Hand-over after a visit to a builder of gantry loaders

They need an AC servo motor with a holding brake for belt and screw axes, some of them vertical. With their sister plants and our other accounts, we expect to make 20,000 a year.

**Rating:** 1.5 kW at 2000 r/min, 7.2 N m continuous, 21.5 N m for a second, 3000 r/min at most. Their 200 V three-phase amplifier gives 11 A continuous and 32 A peak.

**Holding:** with power off, the brake must hold the rated torque, and the shaft may move half a degree at most. The cabinet gives it 24 V and 1 A.

**Position:** absolute, with turns remembered through a power cut. The cabinet has 5 V and a backup battery.

**Shaft loads:** belts normally pull 600 N at the very end of the shaft, and 980 N at worst. Thrust reaches 490 N briefly. Bearings should last 20,000 h at 2000 r/min under the normal pull.

**Mounting, fixed by their machines:** flange 130 square and 12 thick, corners within 165; four 9 mm holes on a 145 circle for M8 socket screws; pilot 110 h7, 3 high; plain shaft 24 h6, 55 long from the mounting face.

**Cables, already in their machines:** plugs for receptacles MS3102A18-10P (power), CMV1-R2P (brake) and CMV1-R10P (encoder), all leaving on one side.

**Room:** 200 mm behind the mounting face, no wider than the flange; receptacles up to 125 mm from the axis. Mass 10.5 kg at most, as some motors ride on the moving beam.

**Surroundings:** 40 °C air, coolant spray, gear oil splashing at the shaft. IP67 with plugs on, except at the shaft.

**Cost:** 260 euro to make, tooling included.

We have the usual shops of a motor maker: machining, grinding, presses, winding, plastics and rubber moulding, painting and electronics assembly. Regular suppliers cover castings, forgings, extrusions, powder metal, sheet metal, springs, heat treatment and plating.

# The design

## What the brief turns into

The worst case for the shaft is 980 N at its very end. With bearing centres 15 and 87 mm behind the mounting face, the front bearing carries 980 × 142/72 = 1,930 N and the rear one 950 N. The normal 600 N gives 1,180 N in front.

Peak torque must pass from the magnets through the core to the shaft, and its reaction from the stator through the frame to the flange. The brake must hold 7.2 N m even when its lining is at its poorest.

## Fitting motor, brake and encoder into 200 mm

From the flange backward come a front bracket, a frame round the stator, a rear bracket, a brake housing, an encoder base and a cover: 18 + 63 + 27.5 + 34.5 + 7 + 31 = 181 mm.

| Choice | Taken | Rejected, and why |
|---|---|---|
| Winding | 12 coils, one per tooth; coil ends within 11 mm of the stack | Distributed winding: ends of about 30 mm add 38 mm, so 219 mm |
| Poles | 10 | 8: 24 cogging steps a turn with 12 teeth, against 60 |
| Stator core | Hinged between the teeth, wound open, then closed | Solid ring: a 3 mm needle lane costs 0.85 mm of each 6.6 mm coil side, 13% of the copper |
| Front bearing | 6206 | 6205: about 14,000 h at 600 N. 6306: its 72 mm ring pushes the cover screws out over the coil ends |
| Brake position | Behind the rear bearing | Ahead of the rotor: lining dust beside the magnets, and the rotor must come out for service |
| Encoder | Own bearings, with a coupling | Disc on the motor shaft: a 0.02 mm shift under belt pull is 0.06° at its 18.5 mm track |

The mass limit settles the housings. They come to roughly 2 kg in aluminium; in iron they would add over 3 kg and break the limit.

## Torque from a 50 mm stack

The stator is 120 mm across with an 83 mm bore. Ten crowned magnets sit on a 75 mm steel core, and the air gap over their crowns and band is 0.6 mm. At peak, the shear at the rotor's surface is 21.5/(2π × 0.0409² × 0.05) = 41 kN/m².

Each coil has 55 turns of 0.9 mm wire, which fill 60% of its window. I estimate 0.77 N m per ampere. Then 7.2 N m takes 9.4 A and 21.5 N m, with a little saturation, about 29 A. The first is within the amplifier's 11 A; the second leaves under a tenth of its 32 A, so the constant has to be measured with hot magnets, which give less. At 3000 r/min the back-voltage is 0.77/3 × 314 = 81 V per phase, or 140 V between lines.

At that speed each 24 g magnet pulls outward with 0.0241 × 0.039 × 314² = 93 N, only 0.08 MPa on its bond. The aramid band guards against a failed bond.

## Holding the stator when it is hot

Copper loss is 3 × 9.4² × 0.23 = 61 W cold, and it leaves through the frame. Extruded 6063 conducts about twice as well as die-cast A380, and the extrusion gives the ribs for nothing.

The frame is shrunk on with 0.2 mm. Aluminium outgrows the core by 0.0014 mm per kelvin, so the grip ends 143 K above room temperature. At class F's 155 °C barely 0.01 mm is left, less than the bore's tolerance, so a loose fit would let go. The tolerances must therefore make 0.2 mm the least shrink, and its hold against 21.5 N m at that heat has to be worked out. The pin only clocks the terminals to the lead slot. Shrinking also widens the frame's end sockets, so they keep 0.2 mm a side and are finished with the stator in, true to its bore.

## Shaft and bearings

The front bearing is fixed both ways: inner ring between collar and circlip, outer ring between the bracket's shoulder and the cover. The rear 6204 floats against a wave washer, so heat cannot jam the pair.

Basic life in front at 600 N is (19.5/1.18)³ million turns, about 37,000 h. The highest bending stress is in the 23.4 mm grinding relief beside the mounting shoulder: 980 × 52/1,258 = 41 MPa. It reverses every turn, but even a notch factor of 3 makes 123 MPa, under the roughly 200 MPa that C45 endures.

## A brake that holds at low friction

Six springs of 75 N clamp a lined disc between a sliding armature and a fixed plate. Two faces at a mean radius of 39.6 mm hold 2 × 450 × 0.0396 × 0.35 = 12.5 N m. At a friction of 0.24 they still hold 8.5 N m.

Play is 0.08 mm at the spline's 18 mm radius plus 0.15 mm at the armature's 50 mm, together 0.43°. The key must fit closely. The 29 ohm coil takes 0.83 A. I estimate its pull at 800 N hot, against 450 N of springs.

A hobbed hub and a broached disc would do the same work. At 20,000 a year the cost aim decides for pressed powder, which forms the teeth, their points and the hub's keyway without cutting.

## Materials and processes

| Pieces | Material | Process and what it asks |
|---|---|---|
| Front bracket | A356 | Gravity die-cast, as the 12 mm flange is too thick for pressure casting; turned |
| Other housings, bearing cover, connector box | A380 | Pressure die-cast with draft and cored lobes; joints, seats and threads cut |
| Frame | 6063-T6 | Extruded, bored |
| Laminations | M400-50A | Progressive die, joints sheared up to the hinges |
| Coil caps, connection ring, magnet comb | PPS-GF40 | Moulded |
| Bus rings | Copper | Stamped strip, rolled |
| Shaft; rotor core | C45; S355 | Turned, seats ground; turned from hollow bar |
| Brake magnet | S235 | Forged with its coil pocket, turned |
| Brake bobbin | PBT-GF30 | Moulded between slides |
| Armature, fixed plate | DC01 | Blanked, ground flat, nickel-plated |
| Brake disc; hubs | Sintered stainless; sintered steel | Pressed; disc faces ground |
| Linings | Phenolic | Hot-pressed, faced |
| Brake springs | Spring steel | Coiled |
| Sleeves, encoder shaft | 303 | Turned from bar |
| Disc hub; bearing spacer | 7075; 6061 | Turned |
| Coupling ring | PPSU | Moulded, slots milled |
| Gasket, lead bush | NBR | Die-cut; moulded |
| Bonding tabs; label | 304; PET | Stamped; die-cut |
| Encoder board | FR4 | Etched, placed |

Magnets, bearings, oil seal, O-rings, code disc, receptacles and fasteners are bought.

## Keeping water out and leads short

Six O-rings of 1.5 mm cord sit on spigots, squeezed 23%. The long housing bolts run outside them. The three brake screws pass through the sealed floor, so they get bonded seals. Flat gaskets close the box and receptacles.

Three 2 mm² leads rise straight from the bus rings through a rubber bush into the box. Every lead has a loop, so its receptacle or cover lifts off without unsoldering.

## Building and servicing it

1. Wind and close the core, shrink the frame on, finish the sockets.
2. Build and balance the rotor, press it through the front bearing, fit circlip and cover.
3. Add the frame, then the rear bracket with its leads and bush, then the brake hub.
4. Release the brake with 24 V and slide its housing over the slowly turning hub.
5. Fit the encoder and its cover, then the connector box.

The encoder comes off with its own screws, and the brake with four long bolts.

## Check against the brief

| Target | Verdict |
|---|---|
| Length 200, width 130 | Met: 181 and 130 |
| Receptacles within 125 | Met: 112.5 |
| Mass 10.5 kg | Met by estimate: 9.3 kg; to be weighed |
| Mounting face, shaft end, plugs | Met: flange 130 × 12, corners 165, four 9 mm holes on 145, pilot 110 h7 × 3, shaft 24 h6 × 55, the three receptacles named |
| Torque within 11 and 32 A | To be tested: 9.4 and 29 A expected |
| 1.5 kW in 40 °C air; 3000 r/min | To be tested |
| Brake holds 7.2 N m | To be tested: 8.5 at a friction of 0.24 |
| Half a degree of play | To be tested: 0.43° by sum; the 0.07° left is 0.01 mm at the keyway, so the tolerances of key, spline and sleeves must be added up first |
| Brake supply 1 A | Met: 0.83 A |
| 980 N pull, 490 N thrust | To be tested: shaft at 41 MPa; thrust is 123 N per cover screw |
| 20,000 h at 600 N | To be tested: 37,000 h basic life in front, but the grease's life at the bearing's running heat is still to be worked out |
| Absolute position, turns kept | To be tested |
| IP67 except at the shaft | To be tested |
| 260 euro | Not costed; served by the die castings, extruded frame, pressed-powder splines and machine-wound core |

Weak spots, of which the second and third stay open:

- Run constantly at 980 N, the front bearing's basic life is only 8,500 h.
- The encoder board may reach about 92 °C, so its components need 105 °C grades; the JST GH header and plug, rated to 85 °C, must be replaced.
- The coupling ring grips its tangs by 0.04 mm to remove backlash, and wear will loosen it; how far must be tested hot, and a sprung ring fitted if backlash shows.
- The brake cannot be refitted without 24 V.
- The shaft seal stops oil and splashes, not immersion.

design.py (build123d, millimetres) builds the pieces and their assembly, and ends with product, the parts list, where each made piece names the folder of its shop programs. Its other words: bodies: what moves as one, the first standing still; joins: how the copies of a body hold; joints: a tree, each at 0 in the pose drawn; after: joints that move first; stops: copies that meet at the end of a range; springs: their two ends; cables: drawn only; order: each copy with the way it comes from, and how far; show: about six seconds of the product at work; stands: false if it is held, hung or bolted down; mounted: what a wall, door or bench holds; part_of: the larger machine; in_place: wound, tied or threaded where it sits; yearly: how many are made in a year; spec: the ratings, loads, sizes and flows of such a product; drives: what moves each axis; tools: tool points with their payload. Part 1 of 3:

FILE: design.py
"""AC servo motor with brake and oil seal: 1.5 kW, 2000 r/min, 130 mm flange.

Round pieces are built about Z, which is the motor's axis and points to the shaft's end; Y points to the connectors.
A station (..._AT) is a distance along that axis from the mounting face.
"""
import functools
import math

from build123d import *


# ---------------------------------------------------------------- allowances
STOCK, FRONT_STOCK = 0.4, 1.2  # left for machining, on pressure and gravity die castings
DRAFT, CORE_DRAFT, LONG_DRAFT = 1, 2, 0.6  # degrees: outside, on cores, on long walls
LEAD, SMALL_LEAD = 0.5, 0.2  # lead-in chamfers
EDGE_BREAK = 0.3  # on cut edges that a hand meets
SLIP = 0.04  # comes off every spigot
PITCH = {2.5: 0.45, 3: 0.5, 4: 0.7, 5: 0.8}
CLEAR = {2.5: 2.9, 3: 3.4, 4: 4.5, 5: 5.3}
CORD, GROOVE_W, GROOVE_DEEP, GROOVE_AT = 1.5, 2, 1.15, 1  # O-rings and their grooves
GASKET_T, GASKET_SET = 1, 0.8  # flat gaskets, free and squeezed

# ---------------------------------------------------------------- standard faces
FLANGE, FLANGE_T, FLANGE_CORNERS = 130, 12, 165
MOUNT_CIRCLE, MOUNT_HOLE = 145, 9  # for M8 socket screws
PILOT_D, PILOT_H = 110, 3  # 110 h7
SHAFT_D, SHAFT_OUT, SHAFT_USABLE = 24, 55, 50  # 24 h6
AXIS_HEIGHT = FLANGE / 2

# ---------------------------------------------------------------- the row of housings
FRONT_L, FRAME_L, REAR_L, HOUSING_L, BOSS_L, BASE_T, COVER_L = 18, 63, 27.5, 29, 5.5, 7, 31
FRAME_AT = -FRONT_L
REAR_AT = FRAME_AT - FRAME_L
HOUSING_AT = REAR_AT - REAR_L
BACK_AT = HOUSING_AT - HOUSING_L
BASE_AT = BACK_AT - BOSS_L
COVER_AT = BASE_AT - BASE_T
END_AT = COVER_AT - COVER_L
BODY, SCOOP, SCOOP_R, EDGE_R = 129, 42.5, 12, 1  # across flats; the hollowed corners begin 42.5 from the middle
SPIGOT_D, SPIGOT_BORE, SPIGOT_L, SOCKET_L = 122, 116.5, 4.5, 5
BOLT_R, BOLT_ANGLE = 68, 60  # bolts in four of the eight lobes
BOLT_CORE, LOBE_DEEP = 4.6, 12.5  # cored holes in the lobes
LOBE_OUT, LOBE_SIDE, BOLT_SIDE, LOBE_POCKET_R = 62.5, 40.5, 29.5, 1.3  # cored pockets in the plain lobes and beside the bolts
LOBE_POCKET, BOLT_POCKET = [(LOBE_OUT, 15), (LOBE_OUT, LOBE_SIDE), (49.5, LOBE_SIDE)], [(11.5, LOBE_OUT), (BOLT_SIDE, 55.5), (BOLT_SIDE, LOBE_OUT)]
SIDE_CORE, SIDE_CORE_AT = 4, (38, 52)
FRAME_THREAD = 13.5

# front bracket
NOTCH_W, NOTCH_DEEP, EAR_R, FLANGE_EDGE_R, EAR_BLEND = 13, 8.5, 3, 2.5, 1
FRONT_WALL, FRONT_HUB_D, FRONT_LIP_D, FRONT_LIP_T = 4.5, 72, 55, 2
FRONT_RIB_T, FRONT_RIB_END, FRONT_BOSS_D, FRONT_BOSS_END, FRONT_LOBE_CORE = 3, 12.5, 9, 16, 7

# bearing cover
CAP_D, CAP_T, CAP_NOSE, CAP_NOSE_BORE = 90, 7.7, 2.3, 54
CAP_NIP = 0.3  # the cover stands this far off the bracket, so its screws clamp the bearing's outer ring
CAP_SCREW_R, CAP_NOTCH_W, CAP_NOTCH_DEEP, CAP_THREAD = 38, 9.5, 4, 7.2
CAP_POCKET_IN, CAP_POCKET_OUT, CAP_POCKET_DEEP, CAP_RIB, CAP_LAND = 26, 40.5, 5, 5, 15
CAP_RING_D, CAP_RING_DEEP, CAP_LEAD, CAP_RELIEF = 64, 1.9, 0.3, 0.15  # the O-ring sits on the nose, inside the screws
SEAL_BORE, SEAL_D, SEAL_W, SEAL_SUNK, SEAL_LIP_D, SEAL_LIP_T = 30, 45, 7, 0.8, 41, 1.2
SEAL_SEAT = SEAL_SUNK + SEAL_W
SEAL_TRACK_D, SEAL_BITE = SEAL_BORE - 0.05, 0.01  # the front bearing passes the lip's track without scoring it
CAP_FLOOR_AT = PILOT_H - CAP_T - CAP_NIP

# frame
RIB_LAND, RIB_END, RIB_PITCH, RIB_T, RIB_ROOT_R = 7.7, 29, 6, 1.8, 63.2
RIB_PLACES = [2 * RIB_PITCH, 3 * RIB_PITCH, 4 * RIB_PITCH]
SIDE_GROOVE, SIDE_GROOVE_W = 20.5, 6
FRAME_RAW_BORE, FRAME_SHOULDER_D = 117, 118
SOCKET_STOCK = 0.2  # the stator's shrink fit widens the frame, so its sockets keep this much a side until the stator is in
LABEL_AT, LABEL_L, LABEL_W, LABEL_T = -50.5, 28, 26, 0.2

# rear bracket
REAR_POCKET, REAR_WALL, REAR_HUB_D, REAR_HUB_OUT, REAR_HOLE = 15.5, 3, 56, 1.5, 30  # the wall stands 2.5 clear of the bus terminals and of the brake hub
REAR_RIB_T, REAR_RIB_H, REAR_RIB_OUT, REAR_RIBS = 3, 5, 39, 6
REAR_LOBE_DEEP = 20  # cored from the rear, so that the frame's grooves end on a closed face
EARTH_LOBE_FRONT, EARTH_LOBE_REAR = 8, 12  # the lobe under the box is cored from both sides, up to the boss of the earth screw

# brake housing
HOUSING_DRAFT, HOUSING_FLOOR, HOUSING_ROOM, HOUSING_SEAT = 2, 4, 120, 2
HOUSING_RELIEF_D, HOUSING_RELIEF, HOUSING_POCKET = 92, 1.2, 20
PAD_CORE, PAD_PIN_AT, PAD_PIN_DEEP = 16.5, (-37.5, 56), 6
LEDGE_AT, LEDGE_DEEP, HOUSING_EDGE_R = 38, 0.8, 0.8
OCTAGON, OCTAGON_CORNERS = 85, 99  # across flats, across the cut corners
ENCODER_SPIGOT, ENCODER_SPIGOT_BORE = 73, 67
BASE_SCREW_R, BASE_SCREW_ANGLE, COVER_SCREW_ANGLE, BASE_THREAD = 45.5, 50, 35, 5

# ---------------------------------------------------------------- connectors
POWER_AT, POWER_OFF, POWER_TOP = -85.8, 13.5, 112.5  # receptacle MS3102A18-10P, thread 1-1/8-18 UNEF
POWER_FLANGE, POWER_FLANGE_T, POWER_HOLES, POWER_BARREL = 35, 3.2, 27, 19.2
POWER_THREAD_D, POWER_THREAD_PITCH, POWER_NOSE_D, POWER_BORE, POWER_REAR_D, POWER_REAR_L = 28.6, 25.4 / 18, 26.8, 24.2, 25, 5
POWER_PIN_D, POWER_PIN_PITCH, POWER_PIN_SET, POWER_CUP_D, POWER_CUP_L = 2.4, 6.7, 2.5, 3.6, 5
POWER_SEAT = POWER_TOP - POWER_BARREL - POWER_FLANGE_T
BRAKE_PLUG_AT, BRAKE_PLUG_OFF, BRAKE_PLUG_TOP = END_AT + 59, -29, 79.9  # receptacle CMV1-R2P
ENCODER_PLUG_AT, ENCODER_PLUG_TOP = END_AT + 13, 50.9  # receptacle CMV1-R10P
SMALL_FLANGE, SMALL_FLANGE_T, SMALL_HOLES, SMALL_BARREL = 23.4, 2.4, 17.5, 7
SMALL_D, SMALL_BORE, SMALL_REAR_D, SMALL_REAR_L, SMALL_HOLE, SMALL_THREAD = 13.6, 11.6, 11, 5, 11.5, 5.6
SMALL_PIN_D, SMALL_PIN_L, SMALL_CUP_L = 1, 6.5, 2.5
SMALL_RISE = SMALL_BARREL + SMALL_FLANGE_T + GASKET_SET
BRAKE_PAD, ENCODER_PAD = BRAKE_PLUG_TOP - SMALL_RISE, ENCODER_PLUG_TOP - SMALL_RISE
BRAKE_PAD_W, ENCODER_PAD_W = 26, 24
BRAKE_PINS = [(0, -2), (0, 2)]
ENCODER_PINS = [(2.4 * row, 2.4 * (k - (n - 1) / 2)) for row, n in ((-1, 3), (0, 4), (1, 3)) for k in range(n)]

# connector box, about the power receptacle's axis, with X along the motor
BOX, BOX_R, BOX_H = 36, 1.5, POWER_SEAT - BODY / 2 - 2 * GASKET_SET
BOX_ROOM, BOX_BOSS_D, BOX_FLOOR, BOX_LEDGE, BOX_WINDOW_END, BOX_THREAD = 30, 8, 3, 0.8, 1.5, 6
FOOT_BACK, FOOT_FRONT, FOOT_W, FOOT_H, FOOT_SEAT, FOOT_BLEND = -22.5, 4.8, 58, 7.5, 5.5, 1.5
FOOT_SCREWS = [(x, y) for x in (-19, 0.3) for y in (-25.5, 25.5)]
FOOT_THREAD = 5.2
TAB_IN, TAB_OUT, TAB_T = 4.5, 3.4, 0.5
EARTH_SCREW, EARTH_THREAD, TAG_TURN = (-7, 8), 7.2, -40
LEAD_OFF, LEAD_PITCH, LEAD_SLOT_L, LEAD_SLOT_W = -4, 4.2, 14, 5
BUSH_HOLE, BUSH_L, BUSH_LIP, BUSH_PLAY = 2.3, 6.5, 0.7, 0.1

# ---------------------------------------------------------------- stator
# A jointed core: twelve teeth hinged on thin bridges. It is opened out flat to be wound, then closed and welded at its seam.
TEETH, SHEETS, SHEET_T = 12, 100, 0.5
STATOR_D, STATOR_BORE, STATOR_SHRINK = 120, 83, 0.2  # the aluminium frame grows 0.0014 a kelvin more than the core, and grips it up to 165 C
STATOR_PIN_D, STATOR_PIN_L, STATOR_PIN_SEAT, STATOR_PIN_AT = 3, 16, 3.1, (0, -59.3)  # clocks the terminals to the lead slot; the shrink fit takes the torque
TOOTH_W, TOOTH_BACK, YOKE, SLOT_MOUTH, WELD_GROOVE = 10.5, 43.2, 52.5, 3, 3
HINGE_R, HINGE_W, HINGE_HOLE, HINGE_NOTCH = 59.3, 0.6, 1, 1.5
JOINT_CUT = 0.04  # the joints are sheared without scrap, and their faces butt; drawn this wide
PEG_X, PEG_W, PEG_T, PEG_L, PEG_PLAY = 55.5, 5, 2, 3, 0.1
STACK_L, STACK_AT = SHEETS * SHEET_T, -26
STACK_END = STACK_AT - STACK_L
INSULATOR_T, INSULATOR_H, INSULATOR_CAP, INSULATOR_CAP_R, INSULATOR_PLAY, INSULATOR_DRAFT = 1.25, 11, 4, 1.5, 0.2, 0.5
LINER_T, LINER_PLAY, LINER_LAP = 0.25, 0.04, 3  # a film wraps each coil side all round, against the core and the next phase
LINER_OUT, FLAP_OUT = 2.5, 7  # beyond the stack: the creepage to the core, and the barrier between the coil ends
COIL_END, COIL_GAP, END_WIRE = 10.5, 0.65, 1  # 55 turns of 0.9 mm wire in seven layers of up to eight: 60% copper
BUS_T, BUS_H, BUS_INNER, BUS_PITCH, BUS_PLAY = 0.8, 2.5, 43, 3.2, 0.1  # strips of 2 mm2 on edge
BUS_R = {name: round(BUS_INNER + k * BUS_PITCH, 1) for k, name in enumerate(("star", "W", "V", "U"))}
BUS_FROM = {"star": 30, "W": -60, "V": 60, "U": 0}  # degrees, at the first terminal
TERMINAL_W, TERMINAL_H, FORK_W, FORK_SLOT, FORK_DEEP = 3, 3.3, 4.5, 1.9, 2.35
RING_FLOOR, RING_H, RING_WALL, RING_RIM, RING_HOLE, RING_STOP = 1.2, 4.2, 1.2, 2, 1.3, 2
RING_AT = STACK_END - INSULATOR_H
BUS_AT = RING_AT - RING_FLOOR
LEADS_AT = BUS_AT - BUS_H - TERMINAL_H + FORK_DEEP - FORK_SLOT / 2  # the leads rise straight from their forks into the box
LEAD_SLOT = (round(LEADS_AT - POWER_AT, 2), LEAD_OFF)
LEAD_Y = {name: POWER_OFF + LEAD_OFF + (k - 1) * LEAD_PITCH for k, name in enumerate("UVW")}

# ---------------------------------------------------------------- rotor
POLES, CORE_D, CORE_BORE = 10, 75, 35
MAGNET_W, MAGNET_T, MAGNET_CROWN_R, BAND_T, BOND = 22.2, 3.2, 26, 0.2, 0.05
BALANCE_D, BALANCE_DEEP = 56, 2.5  # a recess in each end of the core takes the balancing putty
COMB_D, COMB_BORE, COMB_T, FINGER_L, FINGER_H = 80, 62, 2, 15, 2
FRONT_BEARING, REAR_BEARING, ENCODER_BEARING = (30, 62, 16), (20, 47, 14), (8, 16, 5)  # 6206, 6204, 688
FRONT_BEARING_AT = PILOT_H - CAP_T - CAP_NOSE
REAR_BEARING_AT = -80
WAVE_OD, WAVE_ID, WAVE_T, WAVE_HIGH = 46.6, 39.2, 0.6, 2.2  # 3.9 high when free
WAVE_AT = REAR_BEARING_AT - REAR_BEARING[2]
COLLAR_D, REAR_SHOULDER_D, HUB_SEAT_D, STUB_D = 38, 26, 17, 10
BEARING_FIT, CORE_FIT, HUB_PLAY = 0.014, 0.045, 0.02  # two interferences and a play, all on the shaft
HUB_AT, HUB_L, STUB_AT, STUB_L = -102, 14, -119, 7
FLAT_W, FLAT_DEEP, SET_SCREW_L = 5, 0.5, 5  # for the M3 set screw of the coupling hub
KEY_W, KEY_L, KEY_SINK, KEY_RISE = 5, 12, 3, 2.3  # DIN 6885 A
FRONT_CLIP = dict(t=1.5, groove=28.6, slot=1.6, lug=5, back=3.5, hole=2, wide=4, gap=4.2)  # DIN 471, 30 x 1.5
HUB_CLIP = dict(t=1, groove=16.2, slot=1.1, lug=3.8, back=2.3, hole=1.7, wide=3.4, gap=3.3)  # DIN 471, 17 x 1
CENTRE_D, CENTRE_DEEP = 4, 2  # centre holes

# ---------------------------------------------------------------- brake
BRAKE_D, BRAKE_BORE, BRAKE_L, BRAKE_PLAY = 110, 40, 17, 0.15
POCKET_IN, POCKET_OUT, POCKET_DEEP = 56, 86, 12.5
BRAKE_LEAD_ANGLE, BRAKE_LEAD_W, BRAKE_LEAD_DEEP = 118, 4, 8
BRAKE_SCREW_R, BRAKE_SCREW_ANGLES, BRAKE_THREAD = 50, (15, 165, 270), 8.4
BONDED_BORE, BONDED_D, BONDED_T = 5.7, 9, 1  # bonded seals under the heads of these screws, drawn without their lips
SLEEVE_ANGLES, SLEEVE_D, SLEEVE_BORE, SLEEVE_PLAY, SLEEVE_THREAD = (80, 200, 320), 8, 4.2, 0.15, 12.4
SLEEVE_SEAT_D, SLEEVE_SEAT, SLEEVE_FOOT = 6, 2.3, 2  # each sleeve stands with its foot in a seat of the magnet body
SPRING_R, SPRING_ANGLES = 49, [a + side for a in SLEEVE_ANGLES for side in (-20, 20)]
SPRING_D, SPRING_WIRE, SPRING_COILS, SPRING_FREE, SPRING_POCKET_D, SPRING_POCKET = 7.5, 1.3, 5, 16.3, 8, 13  # 75 N each; the plate screws are 5 mm in before the springs bear
BRAKE_GAP, PLATE_T, ARMATURE_BORE, PLATE_D, PLATE_BORE = 0.2, 3.8, 46, 113, 60
DISC_D, DISC_T, LINING_BORE, LINING_T = 91, 3, 66, 1.5  # two faces, 450 N, mean radius 39.6: 12.5 N m at a friction of 0.35, 8.5 at 0.24
SPLINE_MODULE, SPLINE_TEETH, SPLINE_PLAY = 1.5, 24, 0.08  # with the armature's play on its sleeves, 0.43 degrees at the shaft
NOSE_D, NOSE_L = 30, 3  # the hub's cone picks up the loose disc, which can drop 1 mm between the sleeves
HUB_POINT_L, HUB_POINT, DISC_POINT_L, DISC_POINT = 1.5, 1.7, 0.8, 1.3  # the ends of the teeth are pointed: how long, and how much thinner
BOBBIN_T, BOBBIN_H, BOBBIN_D, BOBBIN_PLAY, WINDING_D = 1.2, 11.6, 85, 0.2, 83.6  # 745 turns of 0.355 mm wire, 29 ohms
BOBBIN_ROOT_R, BOBBIN_FLAT = BOBBIN_T / 2, 0.6  # a flat on the flanges keeps the gate's stub off the pocket's wall
BRAKE_AT = BACK_AT + HOUSING_FLOOR + BRAKE_L  # the pole face
ARMATURE_AT = BRAKE_AT + BRAKE_GAP
DISC_AT = ARMATURE_AT + PLATE_T + LINING_T
PLATE_AT = DISC_AT + DISC_T + LINING_T
SLEEVE_L = PLATE_AT - BRAKE_AT  # sets the gap, and is faced to suit the bonded disc; the brake works with a gap of 0.1 to 0.3

# ---------------------------------------------------------------- encoder
COVER_D, COVER_FLANGE_T, COVER_WALL, COVER_EDGE_R, COVER_RIB_W, COVER_RIB_IN = 78, 5, 2.5, 1.5, 5.5, 32.6
COVER_NOTCH_W = 6.8
COUPLING_D, COUPLING_BORE, COUPLING_L, COUPLING_GAP = 20, 13, 9, 0.3
TANG_W, TANG_H, TANG_TIGHT = 4, 3, 0.04  # the ring grips both tangs, so the encoder follows without backlash
COUPLING_AT = STUB_AT - STUB_L - COUPLING_GAP
BASE_WEB_AT, BASE_WEB_T, BASE_HUB_D, BASE_HUB_OUT, BASE_LIP_D, BASE_LIP_T = 2, 3, 23, 3, 13, 1.5
SPACER_D, SPACER_L = ENCODER_BEARING[1] - 0.1, 2.5
PRELOAD_OD, PRELOAD_ID, PRELOAD_T, PRELOAD_HIGH = 15.6, 12.8, 0.2, 0.9  # 1.9 high when free: 20 N between the outer rings
POST_R, POST_D, POST_ANGLES, POST_THREAD = 27.5, 7, (30, 150, 270), 5.2
ENCODER_SHAFT_AT = COUPLING_AT - COUPLING_L - COUPLING_GAP
ENCODER_BEARING_AT = BASE_AT + BASE_HUB_OUT - BASE_LIP_T
DISC_HUB_AT = ENCODER_BEARING_AT - 2 * ENCODER_BEARING[2] - SPACER_L - PRELOAD_HIGH
HEAD_D, HEAD_L, NECK_D, SMALL_BOND = 18, 3, 10, 0.02
DISC_HUB_D, DISC_HUB_BORE, DISC_HUB_FIT, DISC_HUB_NOSE, DISC_HUB_T, DISC_HUB_L = 28, 7, 0.025, 1, 2, 4.2  # its end and the magnet run 2.4 from the board, over the turn sensor
CODE_D, CODE_BORE, CODE_T, CODE_TRACK_R = 44, 14, 1, 18.5
TURN_MAGNET_D, TURN_MAGNET_T, TURN_MAGNET_SEAT = 5, 2, 5.1
SENSOR_H, READ_GAP = 0.9, 1.7  # the optical chip reads from 1.25 to 2.25 off the disc
CODE_AT = DISC_HUB_AT - DISC_HUB_NOSE - DISC_HUB_T - CODE_T
BOARD_D, BOARD_T, BOARD_HOLE, BOARD_AT = 64, 1.6, 2.7, round(CODE_AT - READ_GAP - SENSOR_H, 2)
POST_H = BASE_AT - BOARD_AT
HEADER_Y, HEADER_W, HEADER_L, HEADER_H, HEADER_PITCH = 13, 10.8, 4.2, 4.3, 1.25  # JST GH, six ways


# ================================================================ shared sketches and cutters
def tan(degrees):
    return math.tan(math.radians(degrees))


def polar(radius, degrees):
    return radius * math.cos(math.radians(degrees)), radius * math.sin(math.radians(degrees))


def circle_of(radius, first, count=4):
    return [polar(radius, first + 360 * k / count) for k in range(count)]


def square_of(pitch, x=0, y=0):
    return [(x + a * pitch / 2, y + b * pitch / 2) for a, b in ((1, 1), (-1, 1), (-1, -1), (1, -1))]


def outline(points, plane=Plane.XY):
    """A closed outline through (x, y) corners; a third number rounds that corner."""
    with BuildSketch() as flat:
        with BuildLine():
            Polyline(*[p[:2] for p in points], close=True)
        make_face()
        for radius in sorted({p[2] for p in points if len(p) == 3}):
            corners = [p[:2] for p in points if p[2:] == (radius,)]
            fillet([v for v in flat.vertices() if any(math.dist((v.X, v.Y), c) < 1e-6 for c in corners)], radius)
    face = flat.sketch.face()
    return plane * (face if face.normal_at().Z > 0 else -face)


def section(points):
    """Half a section, as (radius, z) corners, to revolve about Z."""
    return outline(points, Plane.XZ)


def tube(outer, bore, z0, z1, lead=0):
    """The section of a ring from z0 up to z1, with all edges broken by lead."""
    r, b = outer / 2, bore / 2
    if not lead:
        return section([(b, z0), (r, z0), (r, z1), (b, z1)])
    return section([(b + lead, z0), (r - lead, z0), (r, z0 + lead), (r, z1 - lead), (r - lead, z1), (b + lead, z1), (b, z1 - lead), (b, z0 + lead)])


def spigot(d, z, way):
    """Corners of a spigot with its O-ring groove, from its root at z to its end."""
    r, floor = (d - SLIP) / 2, d / 2 - GROOVE_DEEP
    steps = [(r, 0), (r, GROOVE_AT), (floor, GROOVE_AT), (floor, GROOVE_AT + GROOVE_W), (r, GROOVE_AT + GROOVE_W), (r, SPIGOT_L - LEAD), (r - LEAD, SPIGOT_L)]
    return [(radius, z + way * s) for radius, s in steps]


def drilled_depth(d, thread):
    return round(thread + 1.5 * PITCH[d] + 0.1, 1)


@functools.cache
def tapped_hole(d, thread):
    """A blind tapped hole from z = 0 down, with its drill's run-out and point."""
    core, deep = (d - PITCH[d]) / 2, drilled_depth(d, thread)
    with BuildPart() as hole:
        revolve(section([(0, 0), (d / 2, 0), (d / 2, -thread), (core, -thread), (core, -deep), (0, -deep - core / tan(70))]), Axis.Z)
    return hole.part


def drilled_hole(d, deep):
    """A blind hole from z = 0 down, with the point of a 118 degree drill."""
    with BuildPart() as hole:
        revolve(section([(0, 0), (d / 2, 0), (d / 2, -deep), (0, -deep - d / 2 / tan(59))]), Axis.Z)
    return hole.part


@functools.cache
def core_pin(d, deep):
    """A cored hole from z = 0 down."""
    with BuildPart() as pin:
        revolve(section([(0, 0), (d / 2, 0), (d / 2 - deep * tan(CORE_DRAFT), -deep, 0.8), (0, -deep)]), Axis.Z)
    return pin.part


def facing_front(z, places):
    return [Location((x, y, z)) for x, y in places]


def facing_back(z, places):
    return [Location((x, y, z), (180, 0, 0)) for x, y in places]


def facing_up(height, places):
    """Places (X, Z) on a face that looks toward the connectors."""
    return [Location((x, height, z), (-90, 0, 0)) for x, z in places]


def body_corners(across):
    """The square with hollowed corners that all housings share."""
    half, corners = across / 2, []
    for turn in (1, 1j, -1, -1j):
        for x, y, r in ((half, SCOOP, EDGE_R), (SCOOP, SCOOP, SCOOP_R), (SCOOP, half, EDGE_R)):
            corner = complex(x, y) * turn
            corners.append((corner.real, corner.imag, r))
    return corners


def octagon(z):
    half, cut = OCTAGON / 2, OCTAGON_CORNERS / math.sqrt(2) - OCTAGON / 2
    corners = [complex(x, y) * turn for turn in (1, 1j, -1, -1j) for x, y in ((half, cut), (cut, half))]
    return outline([(c.real, c.imag, 2) for c in corners], Plane.XY.offset(z))


def notch(place, way, width, z):
    """A round-ended notch about a screw, open in the direction way."""
    with BuildSketch(Plane.XY.offset(z)) as slot:
        with Locations(Location(place, way) * Location((width, 0))):
            SlotCenterToCenter(2 * width, width)
    return slot.sketch


def lobe_pockets(corners, z, first=0, count=4):
    """Triangular pockets, one to each quarter of a joint face."""
    with BuildSketch(Plane.XY.offset(z)) as pockets:
        with PolarLocations(0, count, first, 90 * count):
            add(outline([(x, y, LOBE_POCKET_R) for x, y in corners]))
    return pockets.sketch


def on_box(x, y):
    """A place of the connector box as (X, Z) on the rear bracket."""
    return POWER_OFF + y, POWER_AT + x - REAR_AT


BOLTS = circle_of(BOLT_R, BOLT_ANGLE)
MOUNT_HOLES = circle_of(MOUNT_CIRCLE / 2, 45)
SIDE_CORES = circle_of(math.hypot(*SIDE_CORE_AT), math.degrees(math.atan2(*SIDE_CORE_AT[::-1])))
CAP_SCREWS = circle_of(CAP_SCREW_R, 45)
BASE_SCREWS, COVER_SCREWS = circle_of(BASE_SCREW_R, BASE_SCREW_ANGLE), circle_of(BASE_SCREW_R, COVER_SCREW_ANGLE)
BRAKE_SCREWS = [polar(BRAKE_SCREW_R, a) for a in BRAKE_SCREW_ANGLES]
SLEEVES = [polar(BRAKE_SCREW_R, a) for a in SLEEVE_ANGLES]
SPRINGS = [polar(SPRING_R, a) for a in SPRING_ANGLES]
POSTS = [polar(POST_R, a) for a in POST_ANGLES]
BRAKE_PLUG = (BRAKE_PLUG_OFF, BRAKE_PLUG_AT - HOUSING_AT)
ENCODER_PLUG = (0, ENCODER_PLUG_AT - COVER_AT)
REACH = FLANGE_CORNERS / 2 + 5  # a radius beyond every housing


# ================================================================ housings
def front_lobes(parting, joint):
    """The body behind the flange, blended into the back of the ears; each blend runs out toward the flange's edge."""
    with BuildPart() as lobes:
        with BuildSketch(Plane.XY.offset(parting)):
            Circle(REACH)
        extrude(amount=1)
        body = extrude(outline(body_corners(FLANGE), Plane.XY.offset(parting)), amount=joint - parting, taper=DRAFT)
        fillet(lobes.faces().filter_by(Plane.XY).sort_by(Axis.Z)[1].inner_wires()[0].edges(), EAR_BLEND)
        with BuildSketch(Plane.XY.offset(parting)):
            Rectangle(FLANGE - 2.5 * EDGE_R, FLANGE - 2.5 * EDGE_R)
        extrude(amount=-2 * EAR_BLEND, taper=45, mode=Mode.INTERSECT)
        add(body)
    return lobes.part


def front_bracket_casting():
    """z = 0 is the mounting face; the die parts at the back of the flange, which is too thick to be cast under pressure."""
    parting, joint = -FLANGE_T, -FRONT_L - FRONT_STOCK
    seat = FRONT_BEARING_AT - FRONT_BEARING[2]
    hub_end, spigot_end, web = seat - FRONT_LIP_T, joint - SPIGOT_L, CAP_FLOOR_AT - FRONT_WALL
    hub, rim, recess, bore = FRONT_HUB_D / 2, SPIGOT_BORE / 2, CAP_D / 2, FRONT_BEARING[1] / 2
    with BuildPart() as casting:
        with BuildSketch(Plane.XY.offset(parting)) as plate:
            Rectangle(FLANGE, FLANGE)
            Circle(FLANGE_CORNERS / 2, mode=Mode.INTERSECT)
            fillet(plate.vertices(), EAR_R)
        extrude(amount=FLANGE_T + FRONT_STOCK, taper=DRAFT)
        fillet(casting.edges().group_by(Axis.Z)[-1], FLANGE_EDGE_R)
        add(front_lobes(parting, joint))
        revolve(section([(0, PILOT_H + FRONT_STOCK), (PILOT_D / 2 + FRONT_STOCK, PILOT_H + FRONT_STOCK), (PILOT_D / 2 + FRONT_STOCK + 0.2, 0), (SPIGOT_D / 2 + FRONT_STOCK + 0.2, joint + 1),
                         (SPIGOT_D / 2 + FRONT_STOCK, spigot_end), (hub, spigot_end), (hub, hub_end), (0, hub_end)]), Axis.Z)
        # the room for the coil ends
        revolve(section([(rim + 0.1, hub_end - 1), (rim - 0.7, -FRONT_WALL, 2), (recess + FRONT_WALL, -FRONT_WALL, 2), (recess + FRONT_WALL - 0.3, web, 2),
                         (hub + 0.1, web, 2), (hub - 0.5, hub_end - 1)]), Axis.Z, mode=Mode.SUBTRACT)
        with BuildSketch(Plane.XY.offset(-FRONT_WALL + 1)):
            with PolarLocations((hub + rim) / 2, 8):
                Rectangle(rim - hub + 4, FRONT_RIB_T + 0.6)
        extrude(amount=FRONT_WALL - 1 - FRONT_RIB_END, taper=CORE_DRAFT)
        with BuildSketch(Plane.XY.offset(web + 1)):
            with Locations(*CAP_SCREWS):
                Circle(FRONT_BOSS_D / 2 + 0.3)
        extrude(amount=-FRONT_BOSS_END - web - 1, taper=CORE_DRAFT)
        # the recess for the bearing cover, and the bearing's bore
        revolve(section([(0, PILOT_H + 2), (recess - FRONT_STOCK + 0.05, PILOT_H + 2), (recess - FRONT_STOCK - 0.3, CAP_FLOOR_AT + FRONT_STOCK, 0.8), (bore - FRONT_STOCK + 0.1, CAP_FLOOR_AT + FRONT_STOCK),
                         (bore - FRONT_STOCK - 0.35, seat + FRONT_STOCK, 0.8), (FRONT_LIP_D / 2 - FRONT_STOCK + 0.1, seat + FRONT_STOCK), (FRONT_LIP_D / 2 - FRONT_STOCK - 0.1, hub_end), (0, hub_end)]), Axis.Z, mode=Mode.SUBTRACT)
        for k, bolt in enumerate(BOLTS):
            extrude(notch(bolt, 90 * (k + 1), NOTCH_W, FRONT_STOCK), amount=-NOTCH_DEEP - FRONT_STOCK, taper=CORE_DRAFT, mode=Mode.SUBTRACT)
        with BuildSketch(Plane.XY.offset(FRONT_STOCK)):
            with Locations(*MOUNT_HOLES):
                Circle(MOUNT_HOLE / 2 - 1)
        extrude(amount=parting - FRONT_STOCK, taper=CORE_DRAFT, mode=Mode.SUBTRACT)
        with Locations(*facing_back(joint, circle_of(BOLT_R - 1, 90 - BOLT_ANGLE))):
            add(core_pin(FRONT_LOBE_CORE, LOBE_DEEP + 2), mode=Mode.SUBTRACT)
    return casting.part


FRONT_FACE = [(REACH, 0), (PILOT_D / 2 - 0.01, 0), (PILOT_D / 2 - 0.01, PILOT_H - LEAD), (PILOT_D / 2 - LEAD, PILOT_H)]
FRONT_BORE = [(CAP_D / 2 + LEAD, PILOT_H), (CAP_D / 2, PILOT_H - 2 * LEAD), (CAP_D / 2, CAP_FLOOR_AT), (CAP_RING_D / 2 + CAP_LEAD, CAP_FLOOR_AT),
              (CAP_RING_D / 2, CAP_FLOOR_AT - CAP_LEAD), (CAP_RING_D / 2, CAP_FLOOR_AT - CAP_RING_DEEP), (FRONT_BEARING[1] / 2 + CAP_LEAD, CAP_FLOOR_AT - CAP_RING_DEEP),
              (FRONT_BEARING[1] / 2, CAP_FLOOR_AT - CAP_RING_DEEP - CAP_LEAD), (FRONT_BEARING[1] / 2, FRONT_BEARING_AT - FRONT_BEARING[2]),
              (FRONT_LIP_D / 2, FRONT_BEARING_AT - FRONT_BEARING[2]), (FRONT_LIP_D / 2, STACK_AT)]


def make_front_bracket():
    with BuildPart() as bracket:
        add(front_bracket_casting())
        revolve(section([*FRONT_FACE, *FRONT_BORE, (0, STACK_AT), (0, PILOT_H + 2), (REACH, PILOT_H + 2)]), Axis.Z, mode=Mode.SUBTRACT)
        revolve(section([(REACH, -FRONT_L), *spigot(SPIGOT_D, -FRONT_L, -1), (SPIGOT_BORE / 2 - 2, -FRONT_L - SPIGOT_L), (SPIGOT_BORE / 2 - 2, STACK_AT), (REACH, STACK_AT)]), Axis.Z, mode=Mode.SUBTRACT)
        with Locations(*MOUNT_HOLES):
            Hole(MOUNT_HOLE / 2, FLANGE_T + 1)
        with Locations(*facing_front(-NOTCH_DEEP, BOLTS)):
            Hole(CLEAR[5] / 2, FRONT_L)
        with Locations(*facing_front(CAP_FLOOR_AT, CAP_SCREWS)):
            add(tapped_hole(4, CAP_THREAD), mode=Mode.SUBTRACT)
    return bracket.part


def bearing_cover_casting():
    """z = 0 is the front face; the die parts at the back of the disc."""
    back, nose, lip = -CAP_T - STOCK, -CAP_T - CAP_NOSE - STOCK, -SEAL_SEAT - SEAL_LIP_T
    with BuildPart() as casting:
        revolve(section([(SEAL_D / 2 - STOCK, 0), (CAP_D / 2 + STOCK, 0), (CAP_D / 2 + STOCK + 0.2, back), (FRONT_BEARING[1] / 2 + STOCK + 0.1, back, 0.5), (FRONT_BEARING[1] / 2 + STOCK, nose),
                         (CAP_NOSE_BORE / 2 + 0.1, nose), (CAP_NOSE_BORE / 2, lip, 0.8), (SEAL_LIP_D / 2, lip), (SEAL_LIP_D / 2 + 0.1, -SEAL_SEAT + STOCK),
                         (SEAL_D / 2 - STOCK - 0.25, -SEAL_SEAT + STOCK)]), Axis.Z)
        with BuildSketch() as pockets:
            Circle(CAP_POCKET_OUT)
            Circle(CAP_POCKET_IN, mode=Mode.SUBTRACT)
            for angle, width in ((0, CAP_RIB), (90, CAP_RIB), (45, CAP_LAND), (135, CAP_LAND)):
                Rectangle(CAP_D, width, rotation=angle, mode=Mode.SUBTRACT)
            fillet(pockets.vertices(), 2)
        extrude(amount=-CAP_POCKET_DEEP, taper=2 * CORE_DRAFT, mode=Mode.SUBTRACT)
        fillet(casting.edges().filter_by_position(Axis.Z, -CAP_POCKET_DEEP - 0.1, 0.1 - CAP_POCKET_DEEP), 1)
        for k, screw in enumerate(CAP_SCREWS):
            extrude(notch(screw, 45 + 90 * k, CAP_NOTCH_W, 0), amount=-CAP_NOTCH_DEEP, taper=2 * CORE_DRAFT, mode=Mode.SUBTRACT)
        with BuildSketch(Plane.XY.offset(-CAP_NOTCH_DEEP)):
            with Locations(*CAP_SCREWS):
                Circle(CLEAR[4] / 2 + 0.3)
        extrude(amount=back + CAP_NOTCH_DEEP, taper=2 * CORE_DRAFT, mode=Mode.SUBTRACT)
    return casting.part


CAP_R, CAP_NOSE_R = (CAP_D - SLIP) / 2, CAP_RING_D / 2 - GROOVE_DEEP
CAP_FRONT = [(CAP_R - CAP_RELIEF - EDGE_BREAK, 0), (CAP_R - CAP_RELIEF, -EDGE_BREAK), (CAP_R - CAP_RELIEF, LEAD - CAP_NOTCH_DEEP), (CAP_R, -CAP_NOTCH_DEEP)]
CAP_BACK = [(CAP_R, LEAD - CAP_T), (CAP_R - LEAD, -CAP_T), (CAP_NOSE_R, -CAP_T), (CAP_NOSE_R, CAP_LEAD - CAP_T - CAP_NOSE), (CAP_NOSE_R - CAP_LEAD, -CAP_T - CAP_NOSE)]
CAP_BORE = [(SEAL_D / 2 + LEAD, 0), (SEAL_D / 2, -2 * LEAD), (SEAL_D / 2, -SEAL_SEAT), (SEAL_LIP_D / 2 - 1, -SEAL_SEAT)]


def make_bearing_cover():
    end = -CAP_T - CAP_NOSE
    with BuildPart() as cover:
        add(bearing_cover_casting())
        revolve(section([(CAP_D, 0), *CAP_FRONT, *CAP_BACK, (0, end), (0, end - 1), (CAP_D, end - 1)]), Axis.Z, mode=Mode.SUBTRACT)
        revolve(section([*CAP_BORE, (SEAL_LIP_D / 2 - 1, 0)]), Axis.Z, mode=Mode.SUBTRACT)
    return cover.part


def frame_corners():
    """The extruded section: ribs above and below, two grooves on each flank."""
    half = BODY / 2

    def groove(a, b):
        return [(a, half, 0.5), (a, math.sqrt(RIB_ROOT_R**2 - a**2), 0.5), (b, math.sqrt(RIB_ROOT_R**2 - b**2), 0.5), (b, half, 0.5)]

    edges = [RIB_LAND, *[p + side * RIB_T / 2 for p in RIB_PLACES for side in (-1, 1)], RIB_END]
    top = [p for k in range(0, len(edges), 2) for p in groove(edges[k], edges[k + 1])]
    flank = [(y, x, r) for x, y, r in groove(SIDE_GROOVE - SIDE_GROOVE_W / 2, SIDE_GROOVE + SIDE_GROOVE_W / 2)]
    quarter = [*flank, *body_corners(BODY)[:3], *reversed(top)]
    upper = quarter + [(-x, y, r) for x, y, r in reversed(quarter)]
    return upper + [(-x, -y, r) for x, y, r in upper]


FRAME_SEAT, FRAME_PIN_DEEP = STACK_AT - FRAME_AT, STACK_END - REAR_AT + STATOR_PIN_L + 0.5
FRAME_FRONT_BORE = [(SPIGOT_D / 2 + LEAD, 0), (SPIGOT_D / 2, -LEAD), (SPIGOT_D / 2, -SOCKET_L), (FRAME_SHOULDER_D / 2, -SOCKET_L)]
FRAME_REAR_BORE = [(SPIGOT_D / 2 + LEAD, -FRAME_L), (SPIGOT_D / 2, LEAD - FRAME_L), (SPIGOT_D / 2, SOCKET_L - 0.3 - FRAME_L), (STATOR_D / 2 + 0.3, SOCKET_L - 0.3 - FRAME_L),
                   (STATOR_D / 2, SOCKET_L - FRAME_L), (STATOR_D / 2, FRAME_SEAT), (FRAME_SHOULDER_D / 2, FRAME_SEAT)]


def make_frame():
    """z = 0 is the front face."""
    with BuildPart() as frame:
        extrude(outline(frame_corners()), amount=-FRAME_L)
        revolve(section([(0, 0), *FRAME_FRONT_BORE, *reversed(FRAME_REAR_BORE), (0, -FRAME_L)]), Axis.Z, mode=Mode.SUBTRACT)
        with Locations(*facing_front(0, BOLTS), *facing_back(-FRAME_L, BOLTS)):
            add(tapped_hole(5, FRAME_THREAD), mode=Mode.SUBTRACT)
        with Locations(*facing_back(-FRAME_L, [STATOR_PIN_AT])):
            add(drilled_hole(STATOR_PIN_SEAT, FRAME_PIN_DEEP), mode=Mode.SUBTRACT)
    return frame.part


REAR_SEAT = WAVE_AT - WAVE_HIGH - REAR_AT
REAR_PAD = (POWER_OFF - FOOT_W / 2, SCOOP - EDGE_R)  # the box's seat, from X to X


def rear_bracket_casting():
    """z = 0 is the face against the frame; the die parts there."""
    front, back, floor = STOCK, -REAR_L - STOCK, -REAR_POCKET - REAR_WALL
    raw, rim, hub, bore = SPIGOT_D / 2 + STOCK, SPIGOT_BORE / 2, REAR_HUB_D / 2, REAR_BEARING[1] / 2
    with BuildPart() as casting:
        extrude(outline(body_corners(BODY), Plane.XY.offset(front)), amount=back - front, taper=LONG_DRAFT)
        extrude(outline([(REAR_PAD[0], BODY / 2 - 2), (REAR_PAD[1], BODY / 2 - 2), (REAR_PAD[1], BODY / 2 + STOCK + 0.3), (REAR_PAD[0], BODY / 2 + STOCK + 0.3)], Plane.XY.offset(front)),
                amount=back - front, taper=LONG_DRAFT)
        revolve(section([(0, front + SPIGOT_L), (raw, front + SPIGOT_L), (raw + 0.2, front), (raw + 0.2, back), (raw, back - SPIGOT_L), (0, back - SPIGOT_L)]), Axis.Z)
        # the room for the coil ends and bus rings, and the bearing's bore
        revolve(section([(0, front + SPIGOT_L), (rim + 0.1, front + SPIGOT_L), (rim - 0.5, -REAR_POCKET, 1.5), (hub + 0.5, -REAR_POCKET, 1.5), (hub, REAR_HUB_OUT + STOCK),
                         (bore - STOCK + 0.1, REAR_HUB_OUT + STOCK), (bore - STOCK - 0.35, REAR_SEAT + STOCK, 0.8), (REAR_HOLE / 2 + 0.2, REAR_SEAT + STOCK), (REAR_HOLE / 2, floor), (0, floor)]),
                Axis.Z, mode=Mode.SUBTRACT)
        # the room for the brake's fixed plate
        revolve(section([(0, floor), (rim - 0.35, floor, 1.5), (rim + 0.15, back - SPIGOT_L), (0, back - SPIGOT_L)]), Axis.Z, mode=Mode.SUBTRACT)
        with BuildSketch(Plane.XY.offset(-REAR_POCKET - 1)):
            with PolarLocations((hub - 2 + REAR_RIB_OUT) / 2, REAR_RIBS):
                RectangleRounded(REAR_RIB_OUT - hub + 2, REAR_RIB_T + 0.3, 1)
        extrude(amount=REAR_RIB_H + 1, taper=2 * CORE_DRAFT)
        for pockets, deep in ((lobe_pockets(LOBE_POCKET, back), REAR_LOBE_DEEP), (lobe_pockets(BOLT_POCKET, back, 90, 3), REAR_LOBE_DEEP),
                              (lobe_pockets(BOLT_POCKET, back, 0, 1), EARTH_LOBE_REAR), (lobe_pockets(BOLT_POCKET, front, 0, 1), -EARTH_LOBE_FRONT)):
            extrude(pockets, amount=deep, taper=CORE_DRAFT, mode=Mode.SUBTRACT)
        for places, d in ((BOLTS, BOLT_CORE), (SIDE_CORES, SIDE_CORE)):
            with Locations(*facing_front(front, places), *facing_back(back, places)):
                add(core_pin(d, LOBE_DEEP), mode=Mode.SUBTRACT)
    return casting.part


REAR_BORE = [(REAR_HUB_D / 2 + 1, REAR_HUB_OUT), (REAR_BEARING[1] / 2 + LEAD, REAR_HUB_OUT), (REAR_BEARING[1] / 2 + 0.01, REAR_HUB_OUT - LEAD),
             (REAR_BEARING[1] / 2 + 0.01, REAR_SEAT), (REAR_HOLE / 2 - 1, REAR_SEAT)]


def make_rear_bracket():
    inside = SPIGOT_BORE / 2 - 2
    with BuildPart() as bracket:
        add(rear_bracket_casting())
        for z, way in ((0, 1), (-REAR_L, -1)):
            revolve(section([(REACH, z), *spigot(SPIGOT_D, z, way), (inside, z + way * SPIGOT_L), (inside, z + way * (SPIGOT_L + 1)), (REACH, z + way * (SPIGOT_L + 1))]), Axis.Z, mode=Mode.SUBTRACT)
        revolve(section([*REAR_BORE, (REAR_HOLE / 2 - 1, SPIGOT_L), (REAR_HUB_D / 2 + 1, SPIGOT_L)]), Axis.Z, mode=Mode.SUBTRACT)
        with Locations((0, BODY / 2, 0)):
            Box(BODY, 2, BODY, align=(Align.CENTER, Align.MIN, Align.CENTER), mode=Mode.SUBTRACT)
        with Locations(*BOLTS):
            Hole(CLEAR[5] / 2, REAR_L + 1)
        with Locations(*facing_up(BODY / 2, [on_box(*p) for p in FOOT_SCREWS])):
            add(tapped_hole(3, FOOT_THREAD), mode=Mode.SUBTRACT)
        with Locations(*facing_up(BODY / 2, [on_box(*EARTH_SCREW)])):
            add(tapped_hole(4, EARTH_THREAD), mode=Mode.SUBTRACT)
        with BuildSketch(*facing_up(BODY / 2, [on_box(*LEAD_SLOT)])):
            SlotOverall(LEAD_SLOT_L, LEAD_SLOT_W)
        extrude(amount=-11, mode=Mode.SUBTRACT)
    return bracket.part


def brake_housing_corners():
    """The shared square, cut back a little beside each lobe of the flanks."""
    half, back = BODY / 2, BODY / 2 - LEDGE_DEEP
    quarter = [(half, LEDGE_AT - LEDGE_DEEP), (back, LEDGE_AT), (back, SCOOP, 2 * EDGE_R), (SCOOP, SCOOP, SCOOP_R), (SCOOP, half, 2 * EDGE_R)]
    upper = quarter + [(-p[0], *p[1:]) for p in reversed(quarter)]
    return upper + [(-p[0], -p[1], *p[2:]) for p in upper]


HOUSING_SEAT_AT = HOUSING_FLOOR - HOUSING_L
HOUSING_END = -HOUSING_L - BOSS_L


def pad_core():
    """The way from the brake's receptacle into the housing, which a slide forms."""
    with BuildPart() as core:
        with Locations(*facing_up(BRAKE_PAD + 2, [BRAKE_PLUG])):
            add(core_pin(PAD_CORE, BRAKE_PAD - SCOOP))
    return core.part


def brake_housing_casting():
    """z = 0 is the face against the rear bracket; the die parts there."""
    front, end, room, pilot, bore = STOCK, HOUSING_END - STOCK, HOUSING_ROOM / 2, BRAKE_D / 2, ENCODER_SPIGOT / 2
    step, left, relief = HOUSING_SEAT_AT + HOUSING_SEAT, -SCOOP, HOUSING_RELIEF_D / 2
    with BuildPart() as casting:
        extrude(outline(brake_housing_corners(), Plane.XY.offset(front)), amount=-HOUSING_L - front, taper=HOUSING_DRAFT)
        fillet(casting.edges().group_by(Axis.Z)[0], HOUSING_EDGE_R)
        extrude(octagon(-HOUSING_L), amount=end + HOUSING_L, taper=CORE_DRAFT)
        extrude(outline([(left, SCOOP + SCOOP_R), (left + BRAKE_PAD_W + 1, SCOOP + SCOOP_R), (left + BRAKE_PAD_W + 1, BRAKE_PAD + STOCK + 0.5, 1), (left, BRAKE_PAD + STOCK + 0.5, 1)],
                        Plane.XY.offset(front)), amount=BRAKE_PLUG[1] - BRAKE_PAD_W / 2 - front, taper=DRAFT)
        revolve(section([(0, front), (room + 0.6, front), (room - 0.2, step, 1.5), (pilot - STOCK, step), (pilot - STOCK - 0.1, HOUSING_SEAT_AT + STOCK),
                         (relief + 0.5, HOUSING_SEAT_AT + STOCK), (relief, HOUSING_SEAT_AT - HOUSING_RELIEF), (bore - STOCK + 0.05, HOUSING_SEAT_AT - HOUSING_RELIEF),
                         (bore - STOCK - 0.3, end), (0, end)]), Axis.Z, mode=Mode.SUBTRACT)
        add(pad_core(), mode=Mode.SUBTRACT)
        for pockets in (lobe_pockets(LOBE_POCKET, front, 180, 3), lobe_pockets(BOLT_POCKET, front)):
            extrude(pockets, amount=-HOUSING_POCKET, taper=CORE_DRAFT, mode=Mode.SUBTRACT)
        with Locations(*facing_front(front, SIDE_CORES)):
            add(core_pin(SIDE_CORE, LOBE_DEEP + 2), mode=Mode.SUBTRACT)
        with Locations(*facing_front(front, [PAD_PIN_AT]), *facing_back(-HOUSING_L, [PAD_PIN_AT, *SIDE_CORES])):
            add(core_pin(SIDE_CORE, PAD_PIN_DEEP), mode=Mode.SUBTRACT)
        with Locations(*facing_front(front, BOLTS), *facing_back(-HOUSING_L, BOLTS)):
            add(core_pin(BOLT_CORE, LOBE_DEEP), mode=Mode.SUBTRACT)
    return casting.part


HOUSING_SOCKET = [(SPIGOT_D / 2 + LEAD, 0), (SPIGOT_D / 2, -LEAD), (SPIGOT_D / 2, -SOCKET_L), (HOUSING_ROOM / 2 - 1, -SOCKET_L)]
HOUSING_BORE = [(BRAKE_D / 2, HOUSING_SEAT_AT + HOUSING_SEAT + 1), (BRAKE_D / 2, HOUSING_SEAT_AT), (ENCODER_SPIGOT / 2, HOUSING_SEAT_AT),
                (ENCODER_SPIGOT / 2, HOUSING_END + LEAD), (ENCODER_SPIGOT / 2 + LEAD, HOUSING_END)]

def make_brake_housing():
    with BuildPart() as housing:
        add(brake_housing_casting())
        revolve(section([(0, 1), (REACH, 1), (REACH, 0), *HOUSING_SOCKET, *HOUSING_BORE, (REACH, HOUSING_END), (REACH, HOUSING_END - 1), (0, HOUSING_END - 1)]), Axis.Z, mode=Mode.SUBTRACT)
        with Locations(*BOLTS, *BRAKE_SCREWS):
            Hole(CLEAR[5] / 2, HOUSING_L + 1)
        with Locations(*facing_back(HOUSING_END, BASE_SCREWS)):
            add(tapped_hole(3, BASE_THREAD + 1), mode=Mode.SUBTRACT)
        with Locations((0, BRAKE_PAD, 0)):
            Box(BODY, 2, BODY, align=(Align.CENTER, Align.MIN, Align.CENTER), mode=Mode.SUBTRACT)
        chamfer(housing.faces().sort_by(Axis.Y)[-1].outer_wire().edges(), EDGE_BREAK)
        with Locations(*facing_up(BRAKE_PAD, square_of(SMALL_HOLES, *BRAKE_PLUG))):
            add(tapped_hole(2.5, SMALL_THREAD), mode=Mode.SUBTRACT)
    return housing.part


def box_room(z, inset=0):
    """The inside of the box: a square, less the bosses of the receptacle's screws."""
    with BuildSketch(Plane.XY.offset(z)) as room:
        Rectangle(BOX_ROOM - 2 * inset, BOX_ROOM - 2 * inset)
        with Locations(*square_of(POWER_HOLES)):
            Circle(BOX_BOSS_D / 2 + inset, mode=Mode.SUBTRACT)
        fillet(room.vertices(), 2)
    return room.sketch


def box_window(z):
    """The opening in the box's floor, over the rear bracket."""
    with BuildSketch(Plane.XY.offset(z)) as window:
        add(box_room(0, BOX_LEDGE))
        with Locations((BOX_WINDOW_END, 0)):
            Rectangle(BOX, BOX, align=(Align.MIN, Align.CENTER), mode=Mode.SUBTRACT)
        fillet(window.vertices().group_by(Axis.X)[-1], 2)
    return window.sketch


def foot_outline(z):
    return outline([(x, y, BOX_R) for x, y in ((FOOT_BACK, -FOOT_W / 2), (FOOT_FRONT, -FOOT_W / 2), (FOOT_FRONT, FOOT_W / 2), (FOOT_BACK, FOOT_W / 2))], Plane.XY.offset(z))


def connector_box_casting():
    """z = 0 is the underside; the die parts there."""
    with BuildPart() as casting:
        with BuildSketch(Plane.XY.offset(-STOCK)):
            RectangleRounded(BOX + 0.6, BOX + 0.6, BOX_R)
        extrude(amount=BOX_H + 2 * STOCK, taper=DRAFT)
        extrude(foot_outline(-STOCK), amount=FOOT_H + STOCK, taper=DRAFT)
        step = casting.edges().filter_by_position(Axis.Z, FOOT_H - 0.01, FOOT_H + 0.01)
        fillet(step.filter_by_position(Axis.X, -BOX / 2 - 1, 0).filter_by_position(Axis.Y, -BOX / 2 - 1, BOX / 2 + 1), FOOT_BLEND)
        extrude(box_room(BOX_H + STOCK), amount=BOX_FLOOR - BOX_H - STOCK, taper=CORE_DRAFT * 0.75, mode=Mode.SUBTRACT)
        extrude(box_window(BOX_FLOOR), amount=-BOX_FLOOR - STOCK, taper=CORE_DRAFT, mode=Mode.SUBTRACT)
        with Locations(*facing_back(-STOCK, square_of(POWER_HOLES + 1.5))):
            add(core_pin(SIDE_CORE, FOOT_H), mode=Mode.SUBTRACT)
    return casting.part


TAB_ROOM = TAB_IN + 0.3  # the bare seats reach this far in from each foot screw


def make_connector_box():
    with BuildPart() as box:
        add(connector_box_casting())
        split(bisect_by=Plane.XY, keep=Keep.TOP)
        split(bisect_by=Plane.XY.offset(BOX_H), keep=Keep.BOTTOM)
        with BuildSketch(Plane.XY.offset(FOOT_SEAT)):
            for x, y in FOOT_SCREWS:
                with Locations((x + math.copysign(TAB_ROOM, x), y + math.copysign(TAB_ROOM, y))):
                    RectangleRounded(4 * TAB_ROOM, 4 * TAB_ROOM, 3)
        extrude(amount=FOOT_H, mode=Mode.SUBTRACT)
        with Locations(*facing_front(FOOT_SEAT, FOOT_SCREWS)):
            Hole(CLEAR[3] / 2, FOOT_H)
        with Locations(*facing_front(BOX_H, square_of(POWER_HOLES))):
            add(tapped_hole(3, BOX_THREAD), mode=Mode.SUBTRACT)
    return box.part


def gasket_corners():
    """The box's foot, with its corners cut away round the screws."""
    (back, _), _, _, (front, side) = FOOT_SCREWS
    r = CLEAR[3] / 2
    half = [(FOOT_FRONT, side - r, 0.5), (front - r, side - r, r), (front - r, FOOT_W / 2, 0.5), (back + r, FOOT_W / 2, 0.5), (back + r, side - r, r), (FOOT_BACK, side - r, 0.5)]
    return half + [(x, -y, radius) for x, y, radius in reversed(half)]


WINDOW_HALF = BOX_ROOM / 2 - BOX_LEDGE
GASKET_WINDOW = [(BOX_WINDOW_END, WINDOW_HALF, 2), (-WINDOW_HALF, WINDOW_HALF, BOX_BOSS_D), (-WINDOW_HALF, -WINDOW_HALF, BOX_BOSS_D), (BOX_WINDOW_END, -WINDOW_HALF, 2)]


def make_box_gasket():
    with BuildPart() as gasket:
        extrude(outline(gasket_corners()), amount=GASKET_T)
        extrude(outline(GASKET_WINDOW), amount=GASKET_T, mode=Mode.SUBTRACT)
    return gasket.part


def make_lead_bush():
    """Fills the slot in the rear bracket and holds each lead in a hole of its own; z = 0 is the underside of its lip."""
    with BuildPart() as bush:
        for grow, amount in ((-BUSH_PLAY, -BUSH_L), (2 * BUSH_LIP, BUSH_LIP)):
            with BuildSketch():
                SlotOverall(LEAD_SLOT_L + grow, LEAD_SLOT_W + grow)
                with GridLocations(LEAD_PITCH, 0, len(LEAD_Y), 1):
                    Circle(BUSH_HOLE / 2, mode=Mode.SUBTRACT)
            extrude(amount=amount)
    return bush.part


TAB_CORNERS = [(-TAB_IN, -TAB_IN, 3), (TAB_OUT, -TAB_IN, 0.5), (TAB_OUT, TAB_OUT, 1.5), (-TAB_IN, TAB_OUT, 0.5)]


def make_bonding_tab():
    """Bonds the painted box to the earthed bracket through a foot screw."""
    with BuildPart() as tab:
        extrude(outline(TAB_CORNERS), amount=TAB_T)
        Hole(CLEAR[3] / 2)
    return tab.part


LABEL_CORNERS = [(x * LABEL_L / 2, y * LABEL_W / 2, 1) for x, y in ((1, 1), (-1, 1), (-1, -1), (1, -1))]


def make_rating_label():
    with BuildPart() as label:
        extrude(outline(LABEL_CORNERS), amount=LABEL_T)
    return label.part


# ================================================================ stator
def slot_corners(k):
    """The slot that follows tooth k, open to the bore."""
    half = 180 / TEETH
    mouth = SLOT_MOUTH / 2 / math.cos(math.radians(half))
    inner = STATOR_BORE / 2 - 3
    side = [(inner, inner * tan(half) - mouth, 0.3), (TOOTH_BACK, TOOTH_BACK * tan(half) - mouth, 0.3), (TOOTH_BACK, TOOTH_W / 2, 0.3), (YOKE, TOOTH_W / 2, 0.3)]
    first, second = (complex(*polar(1, 2 * half * n)) for n in (k, k + 1))
    corners = [(complex(x, y) * first, r) for x, y, r in side] + [(complex(YOKE, YOKE * tan(half)) * first, 0.5)] + [(complex(x, -y) * second, r) for x, y, r in reversed(side)]
    return [(c.real, c.imag, r) for c, r in corners]


TOOTH_ANGLES = [k * 360 / TEETH for k in range(TEETH)]
*HINGE_ANGLES, SEAM_ANGLE = [a + 180 / TEETH for a in TOOTH_ANGLES]
HINGE_HOLE_R, HINGE_NOTCH_R = HINGE_R - (HINGE_W + HINGE_HOLE) / 2, HINGE_R + (HINGE_W + HINGE_NOTCH) / 2
WELD_GROOVES = [*circle_of(STATOR_D / 2, -90, TEETH)[1:], polar(STATOR_D / 2, SEAM_ANGLE)]  # the pin takes the lowest place
JOINTS = [*((a, HINGE_HOLE_R) for a in HINGE_ANGLES), (SEAM_ANGLE, (STATOR_D - WELD_GROOVE) / 2 + 0.3)]  # each is cut from its slot out to that radius


def make_lamination():
    with BuildPart() as sheet:
        with BuildSketch():
            Circle((STATOR_D + STATOR_SHRINK) / 2)
            Circle(STATOR_BORE / 2, mode=Mode.SUBTRACT)
            with PolarLocations(0, TEETH):
                add(outline(slot_corners(0)), mode=Mode.SUBTRACT)
            with PolarLocations(PEG_X, TEETH):
                SlotOverall(PEG_W, PEG_T, rotation=90, mode=Mode.SUBTRACT)
            with Locations(*WELD_GROOVES):
                Circle(WELD_GROOVE / 2, mode=Mode.SUBTRACT)
            with Locations(STATOR_PIN_AT):
                Circle(STATOR_PIN_SEAT / 2, mode=Mode.SUBTRACT)
            for radius, d in ((HINGE_HOLE_R, HINGE_HOLE), (HINGE_NOTCH_R, HINGE_NOTCH)):
                with Locations(*[polar(radius, a) for a in HINGE_ANGLES]):
                    Circle(d / 2, mode=Mode.SUBTRACT)
            for angle, end in JOINTS:
                with Locations(Location(polar((YOKE + end) / 2, angle), angle)):
                    Rectangle(end - YOKE, JOINT_CUT, mode=Mode.SUBTRACT)
        extrude(amount=SHEET_T)
    return sheet.part


def to_slot_middle(x, gap):
    """How far the middle of the slot lies beside the tooth on +X at x, less a gap."""
    return x * tan(180 / TEETH) - gap
